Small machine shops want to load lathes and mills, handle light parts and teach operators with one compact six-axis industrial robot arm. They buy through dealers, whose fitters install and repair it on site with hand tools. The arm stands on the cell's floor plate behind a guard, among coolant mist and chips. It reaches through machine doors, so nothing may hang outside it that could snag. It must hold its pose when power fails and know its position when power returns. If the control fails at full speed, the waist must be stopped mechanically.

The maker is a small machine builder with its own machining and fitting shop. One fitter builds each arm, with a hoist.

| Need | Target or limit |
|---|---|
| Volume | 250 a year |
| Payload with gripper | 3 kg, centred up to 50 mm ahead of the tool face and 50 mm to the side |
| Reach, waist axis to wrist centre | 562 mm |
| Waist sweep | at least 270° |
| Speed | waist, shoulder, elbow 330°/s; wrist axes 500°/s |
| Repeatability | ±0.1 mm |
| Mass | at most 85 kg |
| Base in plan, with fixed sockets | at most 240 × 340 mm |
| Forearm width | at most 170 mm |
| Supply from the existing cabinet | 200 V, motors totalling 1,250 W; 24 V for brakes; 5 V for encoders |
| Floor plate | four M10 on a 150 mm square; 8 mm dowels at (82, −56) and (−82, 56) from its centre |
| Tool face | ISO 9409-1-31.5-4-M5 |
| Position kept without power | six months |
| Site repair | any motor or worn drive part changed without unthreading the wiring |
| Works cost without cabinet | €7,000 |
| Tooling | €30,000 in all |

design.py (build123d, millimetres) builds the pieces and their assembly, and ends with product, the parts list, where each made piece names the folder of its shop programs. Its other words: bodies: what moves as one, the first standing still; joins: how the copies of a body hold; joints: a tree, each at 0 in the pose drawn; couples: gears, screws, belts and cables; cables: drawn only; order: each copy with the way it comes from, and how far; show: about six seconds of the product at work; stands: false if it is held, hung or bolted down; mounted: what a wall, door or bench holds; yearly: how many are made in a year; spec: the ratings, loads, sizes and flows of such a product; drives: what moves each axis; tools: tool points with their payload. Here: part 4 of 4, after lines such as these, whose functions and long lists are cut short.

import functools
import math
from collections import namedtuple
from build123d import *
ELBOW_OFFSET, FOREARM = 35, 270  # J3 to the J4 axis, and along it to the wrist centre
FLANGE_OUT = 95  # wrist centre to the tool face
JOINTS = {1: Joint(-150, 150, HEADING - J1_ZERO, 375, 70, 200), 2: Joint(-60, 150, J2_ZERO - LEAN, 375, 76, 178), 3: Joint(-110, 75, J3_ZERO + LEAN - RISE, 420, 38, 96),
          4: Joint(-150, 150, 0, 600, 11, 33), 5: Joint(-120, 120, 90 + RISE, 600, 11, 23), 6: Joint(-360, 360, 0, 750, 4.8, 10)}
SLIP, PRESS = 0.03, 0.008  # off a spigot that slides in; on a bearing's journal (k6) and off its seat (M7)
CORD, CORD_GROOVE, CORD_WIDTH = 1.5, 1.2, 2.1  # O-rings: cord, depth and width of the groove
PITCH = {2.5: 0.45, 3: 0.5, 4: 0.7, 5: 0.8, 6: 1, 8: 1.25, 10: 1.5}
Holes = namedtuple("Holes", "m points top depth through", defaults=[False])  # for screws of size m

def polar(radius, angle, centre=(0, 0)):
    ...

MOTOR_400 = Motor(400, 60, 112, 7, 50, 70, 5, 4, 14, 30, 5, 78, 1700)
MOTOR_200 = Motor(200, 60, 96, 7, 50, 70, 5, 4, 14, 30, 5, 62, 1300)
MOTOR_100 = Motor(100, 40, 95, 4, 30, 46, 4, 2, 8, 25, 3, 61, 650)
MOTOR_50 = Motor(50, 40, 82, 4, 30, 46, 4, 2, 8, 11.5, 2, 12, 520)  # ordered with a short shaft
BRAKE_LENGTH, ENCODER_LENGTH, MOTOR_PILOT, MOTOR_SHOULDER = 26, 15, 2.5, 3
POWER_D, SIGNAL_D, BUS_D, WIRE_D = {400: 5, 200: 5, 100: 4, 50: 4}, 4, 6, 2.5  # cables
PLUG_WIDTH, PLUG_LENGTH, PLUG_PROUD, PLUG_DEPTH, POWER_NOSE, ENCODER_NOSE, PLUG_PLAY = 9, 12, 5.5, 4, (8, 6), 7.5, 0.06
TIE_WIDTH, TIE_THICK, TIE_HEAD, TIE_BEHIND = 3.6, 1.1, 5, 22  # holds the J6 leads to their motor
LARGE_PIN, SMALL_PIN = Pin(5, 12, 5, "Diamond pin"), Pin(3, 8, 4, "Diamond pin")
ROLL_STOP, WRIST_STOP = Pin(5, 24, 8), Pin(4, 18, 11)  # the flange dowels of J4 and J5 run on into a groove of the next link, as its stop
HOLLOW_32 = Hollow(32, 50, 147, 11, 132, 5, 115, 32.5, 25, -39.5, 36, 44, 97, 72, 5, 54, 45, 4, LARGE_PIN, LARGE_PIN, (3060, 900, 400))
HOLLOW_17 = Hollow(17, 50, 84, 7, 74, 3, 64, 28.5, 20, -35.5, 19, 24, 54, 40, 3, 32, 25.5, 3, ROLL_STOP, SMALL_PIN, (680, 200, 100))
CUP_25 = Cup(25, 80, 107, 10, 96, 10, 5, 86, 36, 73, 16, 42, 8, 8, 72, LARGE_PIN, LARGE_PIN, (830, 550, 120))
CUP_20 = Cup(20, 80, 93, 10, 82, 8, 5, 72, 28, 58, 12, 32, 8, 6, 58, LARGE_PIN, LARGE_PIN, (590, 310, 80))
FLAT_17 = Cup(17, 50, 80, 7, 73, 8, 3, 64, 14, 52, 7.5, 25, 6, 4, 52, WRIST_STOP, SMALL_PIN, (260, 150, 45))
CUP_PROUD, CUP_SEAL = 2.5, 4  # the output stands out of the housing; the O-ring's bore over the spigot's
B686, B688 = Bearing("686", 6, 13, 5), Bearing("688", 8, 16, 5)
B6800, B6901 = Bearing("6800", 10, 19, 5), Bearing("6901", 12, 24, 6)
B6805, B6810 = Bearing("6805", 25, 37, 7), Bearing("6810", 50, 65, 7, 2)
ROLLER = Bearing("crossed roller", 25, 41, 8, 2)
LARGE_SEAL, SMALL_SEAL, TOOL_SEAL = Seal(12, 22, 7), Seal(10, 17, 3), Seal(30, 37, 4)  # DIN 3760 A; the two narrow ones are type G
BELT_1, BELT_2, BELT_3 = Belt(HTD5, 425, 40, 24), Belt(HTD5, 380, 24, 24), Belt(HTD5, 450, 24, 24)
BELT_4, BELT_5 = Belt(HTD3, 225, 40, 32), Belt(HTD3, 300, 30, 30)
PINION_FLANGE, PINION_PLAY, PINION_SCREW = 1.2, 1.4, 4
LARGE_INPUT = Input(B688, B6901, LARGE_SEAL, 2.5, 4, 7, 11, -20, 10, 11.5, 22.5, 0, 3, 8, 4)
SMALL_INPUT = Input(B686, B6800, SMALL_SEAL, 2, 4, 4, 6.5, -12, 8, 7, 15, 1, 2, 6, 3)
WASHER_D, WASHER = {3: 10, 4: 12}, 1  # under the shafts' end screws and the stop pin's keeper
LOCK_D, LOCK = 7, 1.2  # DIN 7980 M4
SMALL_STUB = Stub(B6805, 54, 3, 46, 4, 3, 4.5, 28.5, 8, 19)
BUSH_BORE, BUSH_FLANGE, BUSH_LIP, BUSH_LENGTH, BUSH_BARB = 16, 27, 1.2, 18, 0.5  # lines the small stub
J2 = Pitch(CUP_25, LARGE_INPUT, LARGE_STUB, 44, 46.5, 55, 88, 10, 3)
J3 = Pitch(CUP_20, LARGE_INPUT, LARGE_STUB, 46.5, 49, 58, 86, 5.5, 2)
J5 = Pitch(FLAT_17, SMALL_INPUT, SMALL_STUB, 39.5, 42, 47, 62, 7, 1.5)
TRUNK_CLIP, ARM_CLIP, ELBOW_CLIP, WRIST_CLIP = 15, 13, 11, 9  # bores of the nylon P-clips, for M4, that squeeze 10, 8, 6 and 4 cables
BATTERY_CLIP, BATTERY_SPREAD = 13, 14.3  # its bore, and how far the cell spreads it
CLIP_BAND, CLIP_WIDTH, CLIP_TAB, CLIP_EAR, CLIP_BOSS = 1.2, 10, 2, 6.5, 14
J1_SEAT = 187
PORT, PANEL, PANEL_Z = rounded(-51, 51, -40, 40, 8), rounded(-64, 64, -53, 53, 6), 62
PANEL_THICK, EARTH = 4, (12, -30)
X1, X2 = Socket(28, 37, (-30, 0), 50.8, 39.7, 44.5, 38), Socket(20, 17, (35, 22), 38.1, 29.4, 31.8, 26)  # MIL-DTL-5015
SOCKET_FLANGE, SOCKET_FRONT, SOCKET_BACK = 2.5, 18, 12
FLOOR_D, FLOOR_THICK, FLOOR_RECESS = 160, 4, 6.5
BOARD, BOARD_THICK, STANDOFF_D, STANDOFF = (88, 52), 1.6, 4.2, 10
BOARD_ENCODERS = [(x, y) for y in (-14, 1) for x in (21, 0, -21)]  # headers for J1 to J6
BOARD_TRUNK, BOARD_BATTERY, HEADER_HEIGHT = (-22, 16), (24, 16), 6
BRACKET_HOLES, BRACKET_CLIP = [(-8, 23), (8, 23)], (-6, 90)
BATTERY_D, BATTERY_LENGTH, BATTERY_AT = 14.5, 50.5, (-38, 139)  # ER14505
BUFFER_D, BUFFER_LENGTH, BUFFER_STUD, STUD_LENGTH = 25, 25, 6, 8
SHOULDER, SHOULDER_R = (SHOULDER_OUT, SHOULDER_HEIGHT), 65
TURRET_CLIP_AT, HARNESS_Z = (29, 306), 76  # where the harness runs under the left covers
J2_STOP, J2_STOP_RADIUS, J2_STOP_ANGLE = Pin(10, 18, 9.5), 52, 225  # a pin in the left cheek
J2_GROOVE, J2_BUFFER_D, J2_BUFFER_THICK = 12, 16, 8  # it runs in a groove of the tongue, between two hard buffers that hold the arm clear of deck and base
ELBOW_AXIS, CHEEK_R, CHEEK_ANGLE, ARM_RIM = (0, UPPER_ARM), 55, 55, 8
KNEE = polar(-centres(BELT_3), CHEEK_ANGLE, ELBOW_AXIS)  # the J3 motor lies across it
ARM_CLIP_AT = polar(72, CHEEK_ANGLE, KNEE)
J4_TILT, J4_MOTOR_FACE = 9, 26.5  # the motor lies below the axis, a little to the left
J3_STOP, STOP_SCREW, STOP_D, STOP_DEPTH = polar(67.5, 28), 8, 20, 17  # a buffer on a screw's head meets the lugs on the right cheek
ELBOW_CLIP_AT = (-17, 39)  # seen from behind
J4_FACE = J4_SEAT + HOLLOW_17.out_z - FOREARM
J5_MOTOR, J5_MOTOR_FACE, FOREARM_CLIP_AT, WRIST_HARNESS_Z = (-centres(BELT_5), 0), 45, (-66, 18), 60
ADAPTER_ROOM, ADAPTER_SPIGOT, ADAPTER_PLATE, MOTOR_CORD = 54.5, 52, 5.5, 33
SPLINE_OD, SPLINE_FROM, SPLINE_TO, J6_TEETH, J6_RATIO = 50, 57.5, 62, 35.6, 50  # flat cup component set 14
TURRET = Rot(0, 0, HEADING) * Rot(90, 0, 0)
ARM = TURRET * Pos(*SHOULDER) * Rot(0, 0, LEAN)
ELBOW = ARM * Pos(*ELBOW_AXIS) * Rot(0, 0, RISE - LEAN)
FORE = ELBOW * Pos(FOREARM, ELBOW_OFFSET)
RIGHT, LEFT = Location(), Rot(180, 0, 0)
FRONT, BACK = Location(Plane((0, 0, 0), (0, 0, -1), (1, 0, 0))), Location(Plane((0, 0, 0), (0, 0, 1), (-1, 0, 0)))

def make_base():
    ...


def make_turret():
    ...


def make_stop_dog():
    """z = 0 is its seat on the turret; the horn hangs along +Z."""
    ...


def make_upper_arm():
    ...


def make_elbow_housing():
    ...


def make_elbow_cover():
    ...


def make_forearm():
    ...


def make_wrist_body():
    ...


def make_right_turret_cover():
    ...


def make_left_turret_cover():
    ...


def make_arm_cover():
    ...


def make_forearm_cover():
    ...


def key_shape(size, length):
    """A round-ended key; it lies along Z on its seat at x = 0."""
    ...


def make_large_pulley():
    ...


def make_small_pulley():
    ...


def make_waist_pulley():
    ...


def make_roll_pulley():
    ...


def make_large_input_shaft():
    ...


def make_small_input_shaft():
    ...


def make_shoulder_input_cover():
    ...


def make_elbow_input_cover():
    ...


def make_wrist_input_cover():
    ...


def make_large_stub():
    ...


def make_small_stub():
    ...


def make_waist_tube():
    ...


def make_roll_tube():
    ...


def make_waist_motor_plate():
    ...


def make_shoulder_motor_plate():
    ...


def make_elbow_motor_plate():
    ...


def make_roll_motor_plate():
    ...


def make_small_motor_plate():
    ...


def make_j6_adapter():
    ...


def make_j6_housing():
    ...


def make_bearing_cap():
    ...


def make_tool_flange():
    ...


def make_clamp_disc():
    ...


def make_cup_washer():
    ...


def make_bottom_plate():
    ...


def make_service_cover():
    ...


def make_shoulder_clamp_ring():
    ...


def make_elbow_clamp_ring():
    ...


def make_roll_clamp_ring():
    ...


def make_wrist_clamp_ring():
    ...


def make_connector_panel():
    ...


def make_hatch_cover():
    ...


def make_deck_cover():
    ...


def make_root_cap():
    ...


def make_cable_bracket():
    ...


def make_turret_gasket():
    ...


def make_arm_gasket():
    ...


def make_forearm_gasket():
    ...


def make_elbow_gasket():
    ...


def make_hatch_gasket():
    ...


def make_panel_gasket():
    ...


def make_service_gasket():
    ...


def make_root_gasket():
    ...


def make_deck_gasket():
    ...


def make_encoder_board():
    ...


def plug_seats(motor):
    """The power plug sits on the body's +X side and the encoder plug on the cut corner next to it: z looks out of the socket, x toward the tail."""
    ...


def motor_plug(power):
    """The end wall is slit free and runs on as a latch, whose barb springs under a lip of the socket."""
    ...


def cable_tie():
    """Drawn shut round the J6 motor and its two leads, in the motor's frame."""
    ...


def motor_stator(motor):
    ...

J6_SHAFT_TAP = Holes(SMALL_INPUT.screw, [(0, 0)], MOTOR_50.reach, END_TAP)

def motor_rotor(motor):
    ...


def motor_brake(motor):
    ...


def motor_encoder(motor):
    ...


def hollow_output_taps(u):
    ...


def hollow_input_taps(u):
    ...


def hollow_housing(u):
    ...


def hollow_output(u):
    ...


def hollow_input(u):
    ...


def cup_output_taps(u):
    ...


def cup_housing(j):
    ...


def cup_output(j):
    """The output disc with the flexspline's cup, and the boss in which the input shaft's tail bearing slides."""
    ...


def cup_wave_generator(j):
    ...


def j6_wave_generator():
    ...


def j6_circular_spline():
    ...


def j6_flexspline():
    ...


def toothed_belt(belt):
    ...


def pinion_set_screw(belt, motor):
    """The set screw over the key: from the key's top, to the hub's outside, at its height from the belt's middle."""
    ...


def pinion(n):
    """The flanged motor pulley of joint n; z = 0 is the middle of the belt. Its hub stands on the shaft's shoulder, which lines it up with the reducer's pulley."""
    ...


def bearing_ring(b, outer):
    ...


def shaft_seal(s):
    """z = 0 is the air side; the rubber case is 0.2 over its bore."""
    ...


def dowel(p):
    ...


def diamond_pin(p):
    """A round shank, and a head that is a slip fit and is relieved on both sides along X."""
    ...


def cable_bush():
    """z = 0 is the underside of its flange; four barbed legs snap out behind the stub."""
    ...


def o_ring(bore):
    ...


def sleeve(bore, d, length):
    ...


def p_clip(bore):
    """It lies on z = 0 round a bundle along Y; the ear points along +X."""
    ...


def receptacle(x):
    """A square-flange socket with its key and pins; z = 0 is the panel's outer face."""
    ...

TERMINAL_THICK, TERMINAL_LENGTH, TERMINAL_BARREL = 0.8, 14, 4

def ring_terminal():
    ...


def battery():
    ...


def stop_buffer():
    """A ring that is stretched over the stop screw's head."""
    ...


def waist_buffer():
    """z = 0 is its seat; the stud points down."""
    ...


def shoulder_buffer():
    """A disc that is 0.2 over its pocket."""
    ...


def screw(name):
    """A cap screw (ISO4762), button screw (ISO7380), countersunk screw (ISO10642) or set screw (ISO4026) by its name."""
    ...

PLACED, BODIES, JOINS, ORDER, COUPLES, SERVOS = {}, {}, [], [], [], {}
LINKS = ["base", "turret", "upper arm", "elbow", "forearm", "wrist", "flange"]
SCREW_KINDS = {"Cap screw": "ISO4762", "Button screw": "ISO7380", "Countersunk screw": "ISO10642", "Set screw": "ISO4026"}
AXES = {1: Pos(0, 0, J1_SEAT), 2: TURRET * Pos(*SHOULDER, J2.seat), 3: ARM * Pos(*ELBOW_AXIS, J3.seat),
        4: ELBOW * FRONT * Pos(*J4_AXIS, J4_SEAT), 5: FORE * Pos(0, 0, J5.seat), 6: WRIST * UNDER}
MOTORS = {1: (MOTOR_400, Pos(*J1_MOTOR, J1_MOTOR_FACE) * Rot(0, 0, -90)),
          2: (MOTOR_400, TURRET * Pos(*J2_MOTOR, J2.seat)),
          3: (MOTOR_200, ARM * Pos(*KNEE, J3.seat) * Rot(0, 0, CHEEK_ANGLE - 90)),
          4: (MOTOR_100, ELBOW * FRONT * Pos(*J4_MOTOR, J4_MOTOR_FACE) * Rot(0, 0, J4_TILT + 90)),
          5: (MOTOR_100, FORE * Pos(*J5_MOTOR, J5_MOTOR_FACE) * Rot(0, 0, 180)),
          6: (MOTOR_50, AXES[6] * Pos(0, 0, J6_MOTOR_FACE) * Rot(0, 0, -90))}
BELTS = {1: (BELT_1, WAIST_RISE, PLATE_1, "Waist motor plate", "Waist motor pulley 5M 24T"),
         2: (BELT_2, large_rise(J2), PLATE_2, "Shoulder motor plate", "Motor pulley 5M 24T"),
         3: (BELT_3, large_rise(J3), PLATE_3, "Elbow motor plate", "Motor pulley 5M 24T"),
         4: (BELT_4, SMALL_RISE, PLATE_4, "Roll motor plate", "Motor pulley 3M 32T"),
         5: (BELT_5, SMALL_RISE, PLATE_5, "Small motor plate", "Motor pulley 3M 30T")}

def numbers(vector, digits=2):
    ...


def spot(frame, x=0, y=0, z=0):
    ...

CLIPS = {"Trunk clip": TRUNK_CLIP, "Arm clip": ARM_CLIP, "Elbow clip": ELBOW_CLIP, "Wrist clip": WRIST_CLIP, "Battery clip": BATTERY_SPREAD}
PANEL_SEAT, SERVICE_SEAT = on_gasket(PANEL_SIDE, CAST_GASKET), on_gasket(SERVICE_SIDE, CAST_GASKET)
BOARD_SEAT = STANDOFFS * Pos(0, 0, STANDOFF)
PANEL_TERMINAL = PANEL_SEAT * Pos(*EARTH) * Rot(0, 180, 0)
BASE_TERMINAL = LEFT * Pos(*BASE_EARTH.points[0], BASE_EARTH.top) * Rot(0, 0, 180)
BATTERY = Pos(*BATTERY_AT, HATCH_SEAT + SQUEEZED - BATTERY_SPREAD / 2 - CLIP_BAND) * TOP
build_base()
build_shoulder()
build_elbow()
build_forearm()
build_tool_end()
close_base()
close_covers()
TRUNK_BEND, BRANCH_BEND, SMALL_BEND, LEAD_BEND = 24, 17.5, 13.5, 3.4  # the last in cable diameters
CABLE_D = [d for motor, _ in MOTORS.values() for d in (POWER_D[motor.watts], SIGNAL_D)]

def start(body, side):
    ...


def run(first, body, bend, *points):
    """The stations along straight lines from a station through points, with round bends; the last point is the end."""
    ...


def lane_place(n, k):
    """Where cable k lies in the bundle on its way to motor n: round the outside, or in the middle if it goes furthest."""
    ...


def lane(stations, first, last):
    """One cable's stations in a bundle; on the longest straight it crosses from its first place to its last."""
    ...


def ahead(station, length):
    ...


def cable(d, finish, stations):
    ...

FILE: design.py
def socket_back(x, across=0, down=0):
    return start("base", PANEL_SEAT * Pos(x.at[0] + across, x.at[1] - down, PANEL_THICK - SOCKET_BACK) * LEFT)


def header(at):
    return start("base", BOARD_SEAT * Pos(*at, BOARD_THICK + HEADER_HEIGHT))


def toward_shoulder(distance, z):
    return spot(ARM, *polar(distance, math.degrees(math.atan2(-KNEE[1], -KNEE[0])), KNEE), z)


def in_cheek(along, down, z=-HARNESS_Z):
    return spot(ARM * Pos(*KNEE) * Rot(0, 0, CHEEK_ANGLE), along, -down, z)


# The bundle, from the socket X1 out, in one stretch for each motor
BESIDE_MOTOR, CLIP_Z, PAST_CLIP = 41, FLOOR_RECESS + BRACKET_CLIP[1], CLIP_WIDTH / 2 + 1
LOOP = 30  # the J6 cables run in a free loop over the stub, so that 240 of their length takes the swing of J5
FEED = [socket_back(X1), *run(socket_back(X1), "base", TRUNK_BEND, ahead(socket_back(X1), 10), Vector(BESIDE_MOTOR, 156, PANEL_Z), Vector(BESIDE_MOTOR, 115, PANEL_Z))]
RISER = run(FEED[-1], "base", TRUNK_BEND, Vector(BESIDE_MOTOR, 16, PANEL_Z), Vector(0, 0, PANEL_Z), Vector(0, 0, CLIP_Z - CLIP_WIDTH))
TRUNK = {2: [RISER[-1], *run(RISER[-1], "base", 0, Vector(0, 0, CLIP_Z + CLIP_WIDTH)), *run(RISER[-1], "turret", 0, Vector(0, 0, J1_SEAT + 10))]}
TRUNK[2] += run(TRUNK[2][-1], "turret", TRUNK_BEND, spot(TURRET, 0, 223), spot(TURRET, TURRET_CLIP_AT[0], 241, -26), spot(TURRET, TURRET_CLIP_AT[0], 241, -HARNESS_Z),
                spot(TURRET, TURRET_CLIP_AT[0], TURRET_CLIP_AT[1] + PAST_CLIP, -HARNESS_Z))
TRUNK[3] = run(TRUNK[2][-1], "turret", 22, ahead(TRUNK[2][-1], 16), spot(TURRET, *SHOULDER, -HARNESS_Z), spot(TURRET, *SHOULDER, -40))[:-1]

TRUNK[3] += run(TRUNK[3][-1], "upper arm", 21, spot(ARM, z=-12), toward_shoulder(54, -12), toward_shoulder(19, -58), in_cheek(25, 0), in_cheek(math.dist(KNEE, ARM_CLIP_AT) + PAST_CLIP, 0))
TRUNK[4] = run(TRUNK[3][-1], "upper arm", 22, spot(ARM, *ELBOW_AXIS, -HARNESS_Z), spot(ARM, *ELBOW_AXIS, -40))[:-1]
TRUNK[4] += run(TRUNK[4][-1], "elbow", BRANCH_BEND, spot(ELBOW, z=ELBOW_CLIP_AT[0]), spot(ELBOW, 0, 62, ELBOW_CLIP_AT[0]), spot(ELBOW, -20, 62, ELBOW_CLIP_AT[0]))[:-1]
TRUNK[5] = run(TRUNK[4][-1], "elbow", BRANCH_BEND, ahead(TRUNK[4][-1], 19), spot(ELBOW, -36, ELBOW_OFFSET, 10), spot(ELBOW, 5, ELBOW_OFFSET), spot(ELBOW, J4_MOTOR_FACE, ELBOW_OFFSET))
TRUNK[5] += run(TRUNK[5][-1], "forearm", 0, spot(FORE, J4_FACE - 8))
TRUNK[5] += run(TRUNK[5][-1], "forearm", 16, spot(FORE, -144), spot(FORE, -138, FOREARM_CLIP_AT[1], -WRIST_HARNESS_Z), spot(FORE, FOREARM_CLIP_AT[0] + PAST_CLIP, FOREARM_CLIP_AT[1], -WRIST_HARNESS_Z))
TRUNK[6] = run(TRUNK[5][-1], "forearm", LOOP / 2, *[spot(FORE, *at, -WRIST_HARNESS_Z) for at in ((LOOP, FOREARM_CLIP_AT[1]), (LOOP, -LOOP), (0, -LOOP), (0, 0))], spot(FORE, z=-40))[:-1]

# From the bundle to the power plug and to the encoder plug: straight on so far, through these points, and so far straight into the plug's tail
BRANCHES = {1: [(12, [Vector(BESIDE_MOTOR, 70, 21), Vector(0, 58, 21)], 19.5), (28, [Vector(23, 72, 26.5)], 14)],
            2: [(24, [spot(TURRET, -18, 332, -80)], 52), (17, [spot(TURRET, -9, 326, -80)], 50)],
            3: [(19, [in_cheek(97, 41)], 68), (15, [in_cheek(93, 35)], 64)],
            4: [(24, [spot(ELBOW, -58, 40, -15)], 17), (22, [spot(ELBOW, -56, 36, -8)], 16.5)],
            5: [(16, [spot(FORE, -44, -14, -66)], 44), (15, [spot(FORE, -45, -21, -WRIST_HARNESS_Z)], 38)],
            6: [(22.5, [], 9), (17, [], 12)]}


def stretch(n, k):
    """Cable k in the stretch that ends at motor n."""
    return lane(TRUNK[n], lane_place(max(2, n - 1), k), lane_place(n, k))


def to_plug(k, stations):
    """The end of cable k: the even ones carry power, the odd ones an encoder's signals."""
    n, d = k // 2 + 1, CABLE_D[k]
    (motor, at), body, (lead, points, tail) = MOTORS[n], LINKS[n - 1], BRANCHES[n][k % 2]
    plug = start(body, at * plug_seats(motor)[k % 2] * Pos(PLUG_LENGTH / 2, 0, d / 2 + 0.1) * FRONT)
    return stations + run(stations[-1], body, LEAD_BEND * d, ahead(stations[-1], lead), *points, ahead(plug, tail), plug.at)


def from_board(n):
    """An encoder cable from its header, past the J1 motor, to its place in the bundle; the far row of headers runs over the near one."""
    board = header(BOARD_ENCODERS[n - 1])
    corner = ahead(board, SMALL_BEND + 1 + 5 * (n > 3))
    points = [corner, Vector(corner.X, 90, corner.Z)]
    if n > 1:
        foot, level = stretch(2, 2 * n - 1)[0].at, 30 + 5 * n
        points += [Vector(corner.X, 28, level), Vector(foot.X, foot.Y, level), foot]
    return [board, *run(board, "base", SMALL_BEND, *points)[:-1]]


def earth_wire(terminal, across, *points):
    pin, lug = socket_back(X1, across, 14), start("base", terminal * Pos(TERMINAL_LENGTH, 0, TERMINAL_BARREL / 2) * FRONT)
    return cable(WIRE_D, "green plastic", [pin, *run(pin, "base", 9, ahead(pin, 12), *points, ahead(lug, 12), lug.at)])


def harness():
    cables = []
    for k, d in enumerate(CABLE_D):
        n = k // 2 + 1
        feed, at = (FEED + RISER[:-1], lane_place(2, k)) if n > 1 else (FEED, (0, 10))
        stations = sum([stretch(m, k) for m in range(2, n + 1)], from_board(n) if k % 2 else lane(feed, at, at))
        cables.append(cable(d, "grey plastic" if k % 2 else "black rubber", to_plug(k, stations)))
    bus, cell = socket_back(X2), start("base", BATTERY * LEFT * Pos(0, 0, BATTERY_LENGTH / 2))
    bus_end, cell_end = header(BOARD_TRUNK), header(BOARD_BATTERY)
    beside = ahead(cell_end, 11)
    return cables + [
        cable(BUS_D, "grey plastic", [bus, *run(bus, "base", 3.2 * BUS_D, Vector(bus.at.X, bus_end.at.Y, bus.at.Z), bus_end.at)]),
        cable(WIRE_D, "red plastic", [cell, *run(cell, "base", 9, ahead(cell, 9), Vector(-46, 90, 140), Vector(-48, 40, 140), Vector(-48, 40, 18), Vector(beside.X, beside.Y, 18), beside, cell_end.at)]),
        earth_wire(PANEL_TERMINAL, 3, Vector(22, 172, 32)), earth_wire(BASE_TERMINAL, -3, Vector(BESIDE_MOTOR + 6, 160, 30), Vector(BESIDE_MOTOR + 6, 40, 20))]


# ================================================================ the pieces
ORANGE, BLACK = "#e2862a paint", "#262624 paint"
IRON, CAST_ALLOY, ALLOY, C45, SHEET, PLATE_STEEL = "cast iron", "aluminium A356", "aluminium 6061-T6", "steel C45", "steel DC01", "mild steel S235"
RING_STEEL = "structural steel S355"
MADE = [
    (IRON, BLACK, ["Base"]),
    (IRON, ORANGE, ["Turret"]),
    (CAST_ALLOY, ORANGE, ["Upper arm", "Elbow housing", "Elbow cover", "Forearm", "Wrist body", "Right turret cover", "Left turret cover", "Arm cover", "Forearm cover"]),
    (C45, "blackened steel", ["Shoulder input cover", "Elbow input cover", "Wrist input cover", "Large stub", "Small stub", "Waist pulley", "Large pulley", "Stop dog"]),
    (C45, "steel", ["Large input shaft", "Small input shaft"]),
    (C45, "#77777a nickel", ["J6 housing", "Bearing cap", "Tool flange"]),
    (ALLOY, "aluminium", ["Small pulley", "Roll pulley"]),
    (ALLOY, "#77777a aluminium", ["J6 adapter"]),
    ("acetal (POM)", "white plastic", ["Waist tube", "Roll tube"]),
    (PLATE_STEEL, "zinc steel", ["Waist motor plate", "Shoulder motor plate", "Elbow motor plate", "Roll motor plate", "Small motor plate", "Bottom plate", "Cable bracket"]),
    (PLATE_STEEL, BLACK, ["Connector panel", "Hatch cover", "Service cover"]),
    (RING_STEEL, "blackened steel", ["Shoulder clamp ring", "Elbow clamp ring", "Roll clamp ring", "Wrist clamp ring"]),
    (SHEET, ORANGE, ["Deck cover", "Root cap"]),
    (SHEET, "blackened steel", ["Clamp disc", "Cup washer"]),
    ("rubber NBR", "black rubber", ["Turret gasket", "Arm gasket", "Forearm gasket", "Elbow gasket", "Hatch gasket", "Panel gasket", "Deck gasket", "Service gasket", "Root gasket"]),
    ("FR4", "green", ["Encoder board"]),
]


def bought(name, material, finish, grams, *threads):
    return {"bought": name, "material": material, "finish": finish, "grams": round(grams, 1), **({"threads": sum(threads, [])} if threads else {})}


def threads(holes, side=RIGHT):
    return [{"male": False, "d": holes.m, "pitch": PITCH[holes.m], "from": numbers(spot(side, x, y, holes.top)), "to": numbers(spot(side, x, y, holes.top - holes.depth))} for x, y in holes.points]


def bought_drives():
    pieces = {}
    for motor in (MOTOR_400, MOTOR_200, MOTOR_100, MOTOR_50):
        name = f"AC servo motor 200 V {motor.watts} W, {motor.frame} frame, 3000 rpm (6500 at most), shaft seal, 24 V brake, 17-bit multi-turn encoder"
        for part, share, finish in (("Stator", 0.54, "black paint"), ("Rotor", 0.18, "steel"), ("Brake", 0.23, "dark grey paint"), ("Encoder", 0.05, "red plastic")):
            pieces[f"{part} {motor.watts} W"] = bought(name, "steel", finish, share * motor.grams)
    pieces["Rotor 50 W"]["threads"] = threads(J6_SHAFT_TAP)
    for n, u, torque in ((1, HOLLOW_32, 99), (4, HOLLOW_17, 21)):
        name = f"strain wave reducer, sealed hollow-shaft unit {u.size} with crossed roller bearing, {u.ratio} to 1, {torque} N m"
        pieces[f"J{n} reducer housing"] = bought(name, "steel", "grey steel", u.grams[0])
        pieces[f"J{n} flexspline"] = bought(name, "steel", "bright steel", u.grams[1], threads(hollow_output_taps(u)))
        pieces[f"J{n} wave generator"] = bought(name, "steel", "bright steel", u.grams[2], threads(hollow_input_taps(u), LEFT))
    for n, u, torque in ((2, CUP_25, 82), (3, CUP_20, 44), (5, FLAT_17, 11)):
        name = f"strain wave reducer, cup unit {u.size} with crossed roller bearing, {u.ratio} to 1, {torque} N m"
        pieces[f"J{n} reducer housing"] = bought(name, "steel", "grey steel", u.grams[0])
        pieces[f"J{n} flexspline"] = bought(name, "steel", "bright steel", u.grams[1], threads(cup_output_taps(u), LEFT))
        pieces[f"J{n} wave generator"] = bought(name, "steel", "bright steel", u.grams[2])
        pieces[f"O-ring {u.spigot + CUP_SEAL}"] = {"bought": f"ORING {u.spigot + CUP_SEAL}x{CORD}", "material": "rubber NBR"}
    for part, grams in (("circular spline", 33), ("flexspline", 10), ("wave generator", 19)):
        pieces[f"J6 {part}"] = bought(f"strain wave reducer, flat cup component set 14 with keyed 8 mm hub, {J6_RATIO} to 1, 4.8 N m", "steel", "bright steel", grams)
    pieces[f"O-ring {MOTOR_CORD}"] = {"bought": f"ORING {MOTOR_CORD}x{CORD}", "material": "rubber NBR"}
    for n, (belt, rise, _, _, pulley) in BELTS.items():
        t, motor = belt.tooth, MOTORS[n][0]
        key_top, hub, height = pinion_set_screw(belt, motor)
        name = f"timing belt round-tooth {t.pitch} mm, {t.width} wide, endless, {belt.length} long, {belt.length // t.pitch} teeth"
        pieces[f"J{n} belt"] = {**bought(name, "rubber", "black rubber", belt.length * t.width * t.pitch / 1300), "flexible": True}
        pieces[pulley] = bought(f"timing pulley HTD {t.pitch}M, {belt.pinion} teeth, {t.width} mm belt, bore {motor.shaft}, keyway, belt {rise - MOTOR_SHOULDER:g} from the hub's end", "aluminium 6061", "aluminium", belt.pinion * t.pitch / 3.5,
                                threads(Holes(PINION_SCREW, [(-height, 0)], hub, hub - key_top), FRONT))
    for side, share in (("Inner", 0.36), ("Outer", 0.64)):
        pieces |= {f"{side} ring {b.name}": {"bought": f"BEARING {b.name}"} for b in (B686, B688, B6800, B6901, B6805)}
        pieces[f"{side} ring {B6810.name}"] = bought("thin section ball bearing 6810-2RS, 50 x 65 x 7", "bearing steel", "ground steel", 52 * share)
        pieces[f"{side} ring {ROLLER.name}"] = bought("crossed roller bearing 25 x 41 x 8, sealed, 3.83 kN", "bearing steel", "ground steel", 50 * share)
    return pieces


def screw_name(piece):
    kind, size = piece.rsplit(" ", 1)
    return f"{SCREW_KINDS[kind]} {size}"


# All screws are class 12.9 (button and countersunk screws 10.9, the bright ones 8.8) and go in with thread locker, which also seals the through holes.
# Ball bearings are sealed (2RS).
SCREW_FINISH = {"Cap screw M3x10": "zinc steel", "Cap screw M4x10": "zinc steel", "Set screw M8x8": "zinc steel", "Set screw M8x5": ORANGE}
PIECES = {
    **{name: {"folder": name.lower().replace(" ", "_"), "material": material, "finish": finish} for material, finish, names in MADE for name in names},
    **bought_drives(),
    **{piece: {"bought": screw_name(piece), "finish": SCREW_FINISH.get(piece, "blackened steel")} for piece in PLACED if " screw " in piece},
    **{f"Dowel {p.d}x{p.length}": bought(f"hardened dowel pin {standard} {p.d} m6 x {p.length}", "bearing steel", "ground steel", p.d**2 * p.length / 163)
       for p, standard in ((ROLL_STOP, "ISO 8734"), (WRIST_STOP, "ISO 8734"), (J2_STOP, "with a draw thread, ISO 8735"))},
    **{f"Diamond pin {p.d}x{p.length}": bought(f"hardened diamond locating pin, shank {p.d} m6, head {p.d - SLIP:g} x {p.out}, {p.length} long", "bearing steel", "ground steel", p.d**2 * p.length / 200)
       for p in (LARGE_PIN, SMALL_PIN)},
    **{piece: bought(f"nylon harness clip, P type, bore {bore}, for M4", "PA6", "black plastic", bore / 15) for piece, bore in CLIPS.items()},
    "Battery clip": {**bought(f"nylon clip, P type, bore {BATTERY_CLIP}, for M4", "PA6", "black plastic", 0.9), "flexible": True},
    "Cable tie": {**bought(f"nylon cable tie {TIE_WIDTH} x 200", "PA6", "black plastic", 0.7), "flexible": True},
    **{f"Key {i.key}x{i.key_length}": bought(f"parallel key DIN6885 A {i.key} x {i.key} x {i.key_length}, steel C45", C45, "steel", i.key**2 * i.key_length / 140) for i in (LARGE_INPUT, SMALL_INPUT)},
    **{f"Shaft seal {s.d}": bought(f"rotary shaft seal {s.d} x {s.od} x {s.width}, type {kind}, fkm", "rubber FKM", "brown rubber", grams)
       for s, kind, grams in ((LARGE_SEAL, "A", 4.1), (SMALL_SEAL, "G", 0.9), (TOOL_SEAL, "G", 3))},
    **{f"End washer M{m}": bought(f"large washer M{m}, {d} x {WASHER}, zinc steel", "mild steel", "zinc steel", d**2 / 180) for m, d in WASHER_D.items()},
    "Cable bush": bought(f"nylon snap bush for a {SMALL_STUB.bore} hole, bore {BUSH_BORE}, {BUSH_LENGTH} long", "PA6", "black plastic", 2.2),
    "Lock washer": bought("spring lock washer M4, DIN 7980, square section, 4.1 x 7 x 1.2", "zinc steel", "zinc steel", 0.2),
    "Standoff": {"bought": f"STANDOFF M3x{STANDOFF}"},
    "Power plug": bought("angled latching motor power plug, oblong keyed nose, 6 poles, 250 V 9 A", "PA6-GF30", "black plastic", 2),
    "Encoder plug": bought("angled latching encoder plug, round keyed nose, 6 poles, 30 V 1 A", "PA6-GF30", "grey plastic", 2),
    "Power socket": bought("circular flange receptacle MIL-DTL-5015 28-21, 37 pins, 250 V 13 A", "aluminium", "#4b5035 paint", 75),
    "Encoder socket": bought("circular flange receptacle MIL-DTL-5015 20-29, 17 pins, 250 V 13 A", "aluminium", "#4b5035 paint", 40),
    "Earth terminal": bought("bare crimp ring terminal M4, 1.5-2.5 mm2", "copper, tinned", "tin", 0.8),
    "Battery": bought("encoder battery ER14505 3.6 V 2.4 Ah, not rechargeable, with lead and plug", "steel", "purple plastic", 19),
    "Waist buffer": bought(f"polyurethane buffer {BUFFER_D} x {BUFFER_LENGTH} with M{BUFFER_STUD} stud, 95 Shore A", "rubber", "black rubber", 20,
                           [{"male": True, "d": BUFFER_STUD, "pitch": PITCH[BUFFER_STUD], "from": [0, 0, 0], "to": [0, 0, -STUD_LENGTH]}]),
    "Shoulder buffer": bought(f"polyurethane buffer disc {J2_BUFFER_D} x {J2_BUFFER_THICK}, 75 Shore D", "rubber", "black rubber", 2),
    "Stop buffer": bought(f"polyurethane buffer ring {STOP_D} x 12.4 x {STOP_SCREW}, 90 Shore A", "rubber", "black rubber", 2),
}


def hinge(name, n, moves, frame, **more):
    """The pitch joints turn forward and down as their angle grows."""
    return {"name": name, "type": "hinge", "on": LINKS[n - 1], "moves": moves, "at": numbers(frame.position, 3), "axis": numbers(frame.z_axis.direction * (-1 if n in (2, 3, 5) else 1), 6), **more}


def copies(name, piece):
    return [at * piece for at in PLACED[name]]


if __name__ == "__main__":
    assembly = Compound(children=[
        *copies("Base", make_base()),  # Base
        *copies("Turret", make_turret()),  # Turret
        *copies("Upper arm", make_upper_arm()),  # Upper arm
        *copies("Elbow housing", make_elbow_housing()),  # Elbow housing
        *copies("Elbow cover", make_elbow_cover()),  # Elbow cover
        *copies("Forearm", make_forearm()),  # Forearm
        *copies("Wrist body", make_wrist_body()),  # Wrist body
        *copies("Right turret cover", make_right_turret_cover()),  # Right turret cover
        *copies("Left turret cover", make_left_turret_cover()),  # Left turret cover
        *copies("Arm cover", make_arm_cover()),  # Arm cover
        *copies("Forearm cover", make_forearm_cover()),  # Forearm cover
        *copies("Shoulder input cover", make_shoulder_input_cover()),  # Shoulder input cover
        *copies("Elbow input cover", make_elbow_input_cover()),  # Elbow input cover
        *copies("Wrist input cover", make_wrist_input_cover()),  # Wrist input cover
        *copies("Large stub", make_large_stub()),  # Large stub
        *copies("Small stub", make_small_stub()),  # Small stub
        *copies("Waist pulley", make_waist_pulley()),  # Waist pulley
        *copies("Large pulley", make_large_pulley()),  # Large pulley
        *copies("Stop dog", make_stop_dog()),  # Stop dog
        *copies("Large input shaft", make_large_input_shaft()),  # Large input shaft
        *copies("Small input shaft", make_small_input_shaft()),  # Small input shaft
        *copies("J6 housing", make_j6_housing()),  # J6 housing
        *copies("Bearing cap", make_bearing_cap()),  # Bearing cap
        *copies("Tool flange", make_tool_flange()),  # Tool flange
        *copies("Small pulley", make_small_pulley()),  # Small pulley
        *copies("Roll pulley", make_roll_pulley()),  # Roll pulley
        *copies("J6 adapter", make_j6_adapter()),  # J6 adapter
        *copies("Waist tube", make_waist_tube()),  # Waist tube
        *copies("Roll tube", make_roll_tube()),  # Roll tube
        *copies("Waist motor plate", make_waist_motor_plate()),  # Waist motor plate
        *copies("Shoulder motor plate", make_shoulder_motor_plate()),  # Shoulder motor plate
        *copies("Elbow motor plate", make_elbow_motor_plate()),  # Elbow motor plate
        *copies("Roll motor plate", make_roll_motor_plate()),  # Roll motor plate
        *copies("Small motor plate", make_small_motor_plate()),  # Small motor plate
        *copies("Bottom plate", make_bottom_plate()),  # Bottom plate
        *copies("Cable bracket", make_cable_bracket()),  # Cable bracket
        *copies("Connector panel", make_connector_panel()),  # Connector panel
        *copies("Hatch cover", make_hatch_cover()),  # Hatch cover
        *copies("Service cover", make_service_cover()),  # Service cover
        *copies("Shoulder clamp ring", make_shoulder_clamp_ring()),  # Shoulder clamp ring
        *copies("Elbow clamp ring", make_elbow_clamp_ring()),  # Elbow clamp ring
        *copies("Roll clamp ring", make_roll_clamp_ring()),  # Roll clamp ring
        *copies("Wrist clamp ring", make_wrist_clamp_ring()),  # Wrist clamp ring
        *copies("Deck cover", make_deck_cover()),  # Deck cover
        *copies("Root cap", make_root_cap()),  # Root cap
        *copies("Clamp disc", make_clamp_disc()),  # Clamp disc
        *copies("Cup washer", make_cup_washer()),  # Cup washer
        *copies("Turret gasket", make_turret_gasket()),  # Turret gasket
        *copies("Arm gasket", make_arm_gasket()),  # Arm gasket
        *copies("Forearm gasket", make_forearm_gasket()),  # Forearm gasket
        *copies("Elbow gasket", make_elbow_gasket()),  # Elbow gasket
        *copies("Hatch gasket", make_hatch_gasket()),  # Hatch gasket
        *copies("Panel gasket", make_panel_gasket()),  # Panel gasket
        *copies("Deck gasket", make_deck_gasket()),  # Deck gasket
        *copies("Service gasket", make_service_gasket()),  # Service gasket
        *copies("Root gasket", make_root_gasket()),  # Root gasket
        *copies("Encoder board", make_encoder_board()),  # Encoder board
        *copies("J1 reducer housing", hollow_housing(HOLLOW_32)),  # J1 reducer housing
        *copies("J1 flexspline", hollow_output(HOLLOW_32)),  # J1 flexspline
        *copies("J1 wave generator", hollow_input(HOLLOW_32)),  # J1 wave generator
        *copies("Stator 400 W", motor_stator(MOTOR_400)),  # Stator 400 W
        *copies("Brake 400 W", motor_brake(MOTOR_400)),  # Brake 400 W
        *copies("Encoder 400 W", motor_encoder(MOTOR_400)),  # Encoder 400 W
        *copies("Rotor 400 W", motor_rotor(MOTOR_400)),  # Rotor 400 W
        *copies("Power plug", motor_plug(power=True)),  # Power plug
        *copies("Encoder plug", motor_plug(power=False)),  # Encoder plug
        *copies("Waist motor pulley 5M 24T", pinion(1)),  # Waist motor pulley 5M 24T
        *copies("Motor pulley 5M 24T", pinion(2)),  # Motor pulley 5M 24T
        *copies("J1 belt", toothed_belt(BELT_1)),  # J1 belt
        *copies("Earth terminal", ring_terminal()),  # Earth terminal
        *copies("Lock washer", sleeve(4.1, LOCK_D, LOCK)),  # Lock washer
        *copies("Trunk clip", p_clip(TRUNK_CLIP)),  # Trunk clip
        *copies("Power socket", receptacle(X1)),  # Power socket
        *copies("Encoder socket", receptacle(X2)),  # Encoder socket
        *copies("Standoff", sleeve(3, STANDOFF_D, STANDOFF)),  # Standoff
        *copies("Battery clip", p_clip(BATTERY_SPREAD)),  # Battery clip
        *copies("Battery", battery()),  # Battery
        *copies("Waist buffer", waist_buffer()),  # Waist buffer
        *copies("Shoulder buffer", shoulder_buffer()),  # Shoulder buffer
        *copies("Stop buffer", stop_buffer()),  # Stop buffer
        *copies("J2 reducer housing", cup_housing(J2)),  # J2 reducer housing
        *copies("J2 flexspline", cup_output(J2)),  # J2 flexspline
        *copies("O-ring 76", o_ring(76)),  # O-ring 76
        *copies("Key 3x8", key_shape(LARGE_INPUT.key, LARGE_INPUT.key_length)),  # Key 3x8
        *copies("J2 wave generator", cup_wave_generator(J2)),  # J2 wave generator
        *copies("Inner ring 688", bearing_ring(B688, outer=False)),  # Inner ring 688
        *copies("Outer ring 688", bearing_ring(B688, outer=True)),  # Outer ring 688
        *copies("Inner ring 6901", bearing_ring(B6901, outer=False)),  # Inner ring 6901
        *copies("Outer ring 6901", bearing_ring(B6901, outer=True)),  # Outer ring 6901
        *copies("Shaft seal 10", shaft_seal(SMALL_SEAL)),  # Shaft seal 10
        *copies("Shaft seal 12", shaft_seal(LARGE_SEAL)),  # Shaft seal 12
        *copies("Shaft seal 30", shaft_seal(TOOL_SEAL)),  # Shaft seal 30
        *copies("End washer M3", sleeve(3.2, WASHER_D[3], WASHER)),  # End washer M3
        *copies("End washer M4", sleeve(4.3, WASHER_D[4], WASHER)),  # End washer M4
        *copies("Inner ring 6810", bearing_ring(B6810, outer=False)),  # Inner ring 6810
        *copies("Outer ring 6810", bearing_ring(B6810, outer=True)),  # Outer ring 6810
        *copies("J2 belt", toothed_belt(BELT_2)),  # J2 belt
        *copies("J3 reducer housing", cup_housing(J3)),  # J3 reducer housing
        *copies("J3 flexspline", cup_output(J3)),  # J3 flexspline
        *copies("O-ring 62", o_ring(62)),  # O-ring 62
        *copies("J3 wave generator", cup_wave_generator(J3)),  # J3 wave generator
        *copies("Stator 200 W", motor_stator(MOTOR_200)),  # Stator 200 W
        *copies("Brake 200 W", motor_brake(MOTOR_200)),  # Brake 200 W
        *copies("Encoder 200 W", motor_encoder(MOTOR_200)),  # Encoder 200 W
        *copies("Rotor 200 W", motor_rotor(MOTOR_200)),  # Rotor 200 W
        *copies("J3 belt", toothed_belt(BELT_3)),  # J3 belt
        *copies("J4 reducer housing", hollow_housing(HOLLOW_17)),  # J4 reducer housing
        *copies("J4 flexspline", hollow_output(HOLLOW_17)),  # J4 flexspline
        *copies("J4 wave generator", hollow_input(HOLLOW_17)),  # J4 wave generator
        *copies("Stator 100 W", motor_stator(MOTOR_100)),  # Stator 100 W
        *copies("Brake 100 W", motor_brake(MOTOR_100)),  # Brake 100 W
        *copies("Encoder 100 W", motor_encoder(MOTOR_100)),  # Encoder 100 W
        *copies("Rotor 100 W", motor_rotor(MOTOR_100)),  # Rotor 100 W
        *copies("Motor pulley 3M 32T", pinion(4)),  # Motor pulley 3M 32T
        *copies("J4 belt", toothed_belt(BELT_4)),  # J4 belt
        *copies("J5 reducer housing", cup_housing(J5)),  # J5 reducer housing
        *copies("J5 flexspline", cup_output(J5)),  # J5 flexspline
        *copies("O-ring 56", o_ring(56)),  # O-ring 56
        *copies("O-ring 33", o_ring(MOTOR_CORD)),  # O-ring 33
        *copies("Key 2x6", key_shape(SMALL_INPUT.key, SMALL_INPUT.key_length)),  # Key 2x6
        *copies("J5 wave generator", cup_wave_generator(J5)),  # J5 wave generator
        *copies("Inner ring 686", bearing_ring(B686, outer=False)),  # Inner ring 686
        *copies("Outer ring 686", bearing_ring(B686, outer=True)),  # Outer ring 686
        *copies("Inner ring 6800", bearing_ring(B6800, outer=False)),  # Inner ring 6800
        *copies("Outer ring 6800", bearing_ring(B6800, outer=True)),  # Outer ring 6800
        *copies("Inner ring 6805", bearing_ring(B6805, outer=False)),  # Inner ring 6805
        *copies("Outer ring 6805", bearing_ring(B6805, outer=True)),  # Outer ring 6805
        *copies("Motor pulley 3M 30T", pinion(5)),  # Motor pulley 3M 30T
        *copies("J5 belt", toothed_belt(BELT_5)),  # J5 belt
        *copies("Cable bush", cable_bush()),  # Cable bush
        *copies("Arm clip", p_clip(ARM_CLIP)),  # Arm clip
        *copies("Elbow clip", p_clip(ELBOW_CLIP)),  # Elbow clip
        *copies("Wrist clip", p_clip(WRIST_CLIP)),  # Wrist clip
        *copies("Cable tie", cable_tie()),  # Cable tie
        *copies("Inner ring crossed roller", bearing_ring(ROLLER, outer=False)),  # Inner ring crossed roller
        *copies("Outer ring crossed roller", bearing_ring(ROLLER, outer=True)),  # Outer ring crossed roller
        *copies("J6 flexspline", j6_flexspline()),  # J6 flexspline
        *copies("J6 circular spline", j6_circular_spline()),  # J6 circular spline
        *copies("Stator 50 W", motor_stator(MOTOR_50)),  # Stator 50 W
        *copies("Brake 50 W", motor_brake(MOTOR_50)),  # Brake 50 W
        *copies("Encoder 50 W", motor_encoder(MOTOR_50)),  # Encoder 50 W
        *copies("Rotor 50 W", motor_rotor(MOTOR_50)),  # Rotor 50 W
        *copies("J6 wave generator", j6_wave_generator()),  # J6 wave generator
        *copies("Diamond pin 3x8", diamond_pin(SMALL_PIN)),  # Diamond pin 3x8
        *copies("Dowel 4x18", dowel(WRIST_STOP)),  # Dowel 4x18
        *copies("Dowel 5x24", dowel(ROLL_STOP)),  # Dowel 5x24
        *copies("Dowel 10x18", dowel(J2_STOP)),  # Dowel 10x18
        *copies("Diamond pin 5x12", diamond_pin(LARGE_PIN)),  # Diamond pin 5x12
        *copies("Button screw M3x8", screw("ISO7380 M3x8")),  # Button screw M3x8
        *copies("Button screw M3x10", screw("ISO7380 M3x10")),  # Button screw M3x10
        *copies("Button screw M4x8", screw("ISO7380 M4x8")),  # Button screw M4x8
        *copies("Button screw M4x10", screw("ISO7380 M4x10")),  # Button screw M4x10
        *copies("Button screw M4x12", screw("ISO7380 M4x12")),  # Button screw M4x12
        *copies("Cap screw M2.5x10", screw("ISO4762 M2.5x10")),  # Cap screw M2.5x10
        *copies("Cap screw M3x6", screw("ISO4762 M3x6")),  # Cap screw M3x6
        *copies("Cap screw M3x8", screw("ISO4762 M3x8")),  # Cap screw M3x8
        *copies("Cap screw M3x10", screw("ISO4762 M3x10")),  # Cap screw M3x10
        *copies("Cap screw M3x12", screw("ISO4762 M3x12")),  # Cap screw M3x12
        *copies("Cap screw M3x14", screw("ISO4762 M3x14")),  # Cap screw M3x14
        *copies("Cap screw M3x16", screw("ISO4762 M3x16")),  # Cap screw M3x16
        *copies("Cap screw M4x6", screw("ISO4762 M4x6")),  # Cap screw M4x6
        *copies("Cap screw M4x8", screw("ISO4762 M4x8")),  # Cap screw M4x8
        *copies("Cap screw M4x10", screw("ISO4762 M4x10")),  # Cap screw M4x10
        *copies("Cap screw M4x12", screw("ISO4762 M4x12")),  # Cap screw M4x12
        *copies("Cap screw M4x16", screw("ISO4762 M4x16")),  # Cap screw M4x16
        *copies("Cap screw M5x12", screw("ISO4762 M5x12")),  # Cap screw M5x12
        *copies("Cap screw M5x20", screw("ISO4762 M5x20")),  # Cap screw M5x20
        *copies("Cap screw M5x22", screw("ISO4762 M5x22")),  # Cap screw M5x22
        *copies("Cap screw M6x16", screw("ISO4762 M6x16")),  # Cap screw M6x16
        *copies("Cap screw M6x18", screw("ISO4762 M6x18")),  # Cap screw M6x18
        *copies("Cap screw M8x12", screw("ISO4762 M8x12")),  # Cap screw M8x12
        *copies("Cap screw M8x25", screw("ISO4762 M8x25")),  # Cap screw M8x25
        *copies("Countersunk screw M8x20", screw("ISO10642 M8x20")),  # Countersunk screw M8x20
        *copies("Set screw M4x4", screw("ISO4026 M4x4")),  # Set screw M4x4
        *copies("Set screw M8x5", screw("ISO4026 M8x5")),  # Set screw M8x5
        *copies("Set screw M8x8", screw("ISO4026 M8x8")),  # Set screw M8x8
    ])

# Electrics. The cabinet (left out) holds the six drives, the safety relay and the 24 V supply. Its stop buttons open two
# contactors, which cut the motor rail and the brake rail, so that the brakes close.
#   Motor rail   200 V three-phase from each axis's drive, through X1 (13 A a pin):
#                J1, J2 2.6 A (8.1 peak), J3 1.6 A (4.9), 0.5 mm2; J4, J5 0.9 A (2.6), J6 0.6 A (1.8), 0.25 mm2
#   Brake rail   24 V 2 A from the cabinet, switched by each drive's brake output, through X1: 0.3 A a brake
#   Each motor   one black cable from X1: three phases, earth, two brake cores. The earth cores are spliced onto one pin, so 33 of the 37 are used
#   Encoder rail 5 V 0.7 A from the drives, through X2 and the grey bus cable to the encoder board, which has a 1.1 A fuse
#   Each encoder one grey cable from its header on the board: 5 V, 0 V, a data pair, the battery pair
#   Battery rail 3.6 V 0.25 mA from the cell under the hatch, through 220 ohms and a diode, to all six encoders. Nothing else feeds it,
#                so the encoders measure the cell and warn at 3.1 V; it is changed with the drives on.
#                The cell's own lead plugs into the red one under the hatch; both are drawn as one cable
#   Earth        green wires from X1 to screws of their own in the base and on the connector panel; each link by its motor's earth core
# The cables are made for torsion and rest at the middle of each range. They are threaded bare, and their contacts are then latched into the plugs.
# The arm works behind a guard.
product = {
    "name": "Six-axis industrial arm, 3 kg",
    "yearly": 250,
    "pieces": PIECES,
    "bodies": BODIES,
    "joins": JOINS,
    "joints": [*[hinge(f"J{n}", n, LINKS[n], AXES[n], range=[j.low - j.now, j.high - j.now]) for n, j in JOINTS.items()],
               *[hinge(f"J{n} input", n, f"J{n} input", AXES[n]) for n in BELTS],
               *[hinge(f"J{n} rotor", n, f"J{n} rotor", at) for n, (_, at) in MOTORS.items()]],
    "couples": COUPLES,
    "drives": [{"joint": f"J{n}", "by": SERVOS[n], "rated": j.rated, "peak": j.peak, "speed": j.speed, "brake": True} for n, j in JOINTS.items()],
    "tools": [{"on": "Tool flange-1", "at": numbers(spot(AXES[6], z=FLANGE_OUT)), "payload_kg": 3}],
    "cables": harness(),
    "order": ORDER,
    "show": [
        {"move": {"J2": 50, "J3": -10, "J5": -40}, "seconds": 1},
        {"move": {"J2": 10, "J3": -15, "J5": 5, "J6": 90}, "seconds": 0.8},
        {"move": {"J1": -155, "J2": 25, "J3": -35, "J4": 90, "J5": -45, "J6": 200}, "seconds": 1.5},
        {"move": {"J2": 45, "J3": -60, "J4": -80, "J5": -110, "J6": -180}, "seconds": 1.3},
        {"move": {f"J{n}": 0 for n in JOINTS}, "seconds": 1.6}],
    "stands": False,
    "mounted": ["Base-1"],  # on the cell's steel floor plate, which is left out with its four M10 anchor bolts and two dowels
    "spec": {"grams": 75000, "volts": 200, "watts": 1250, "mates": [["Tool flange-1", "PCD 31.5"]]},
}
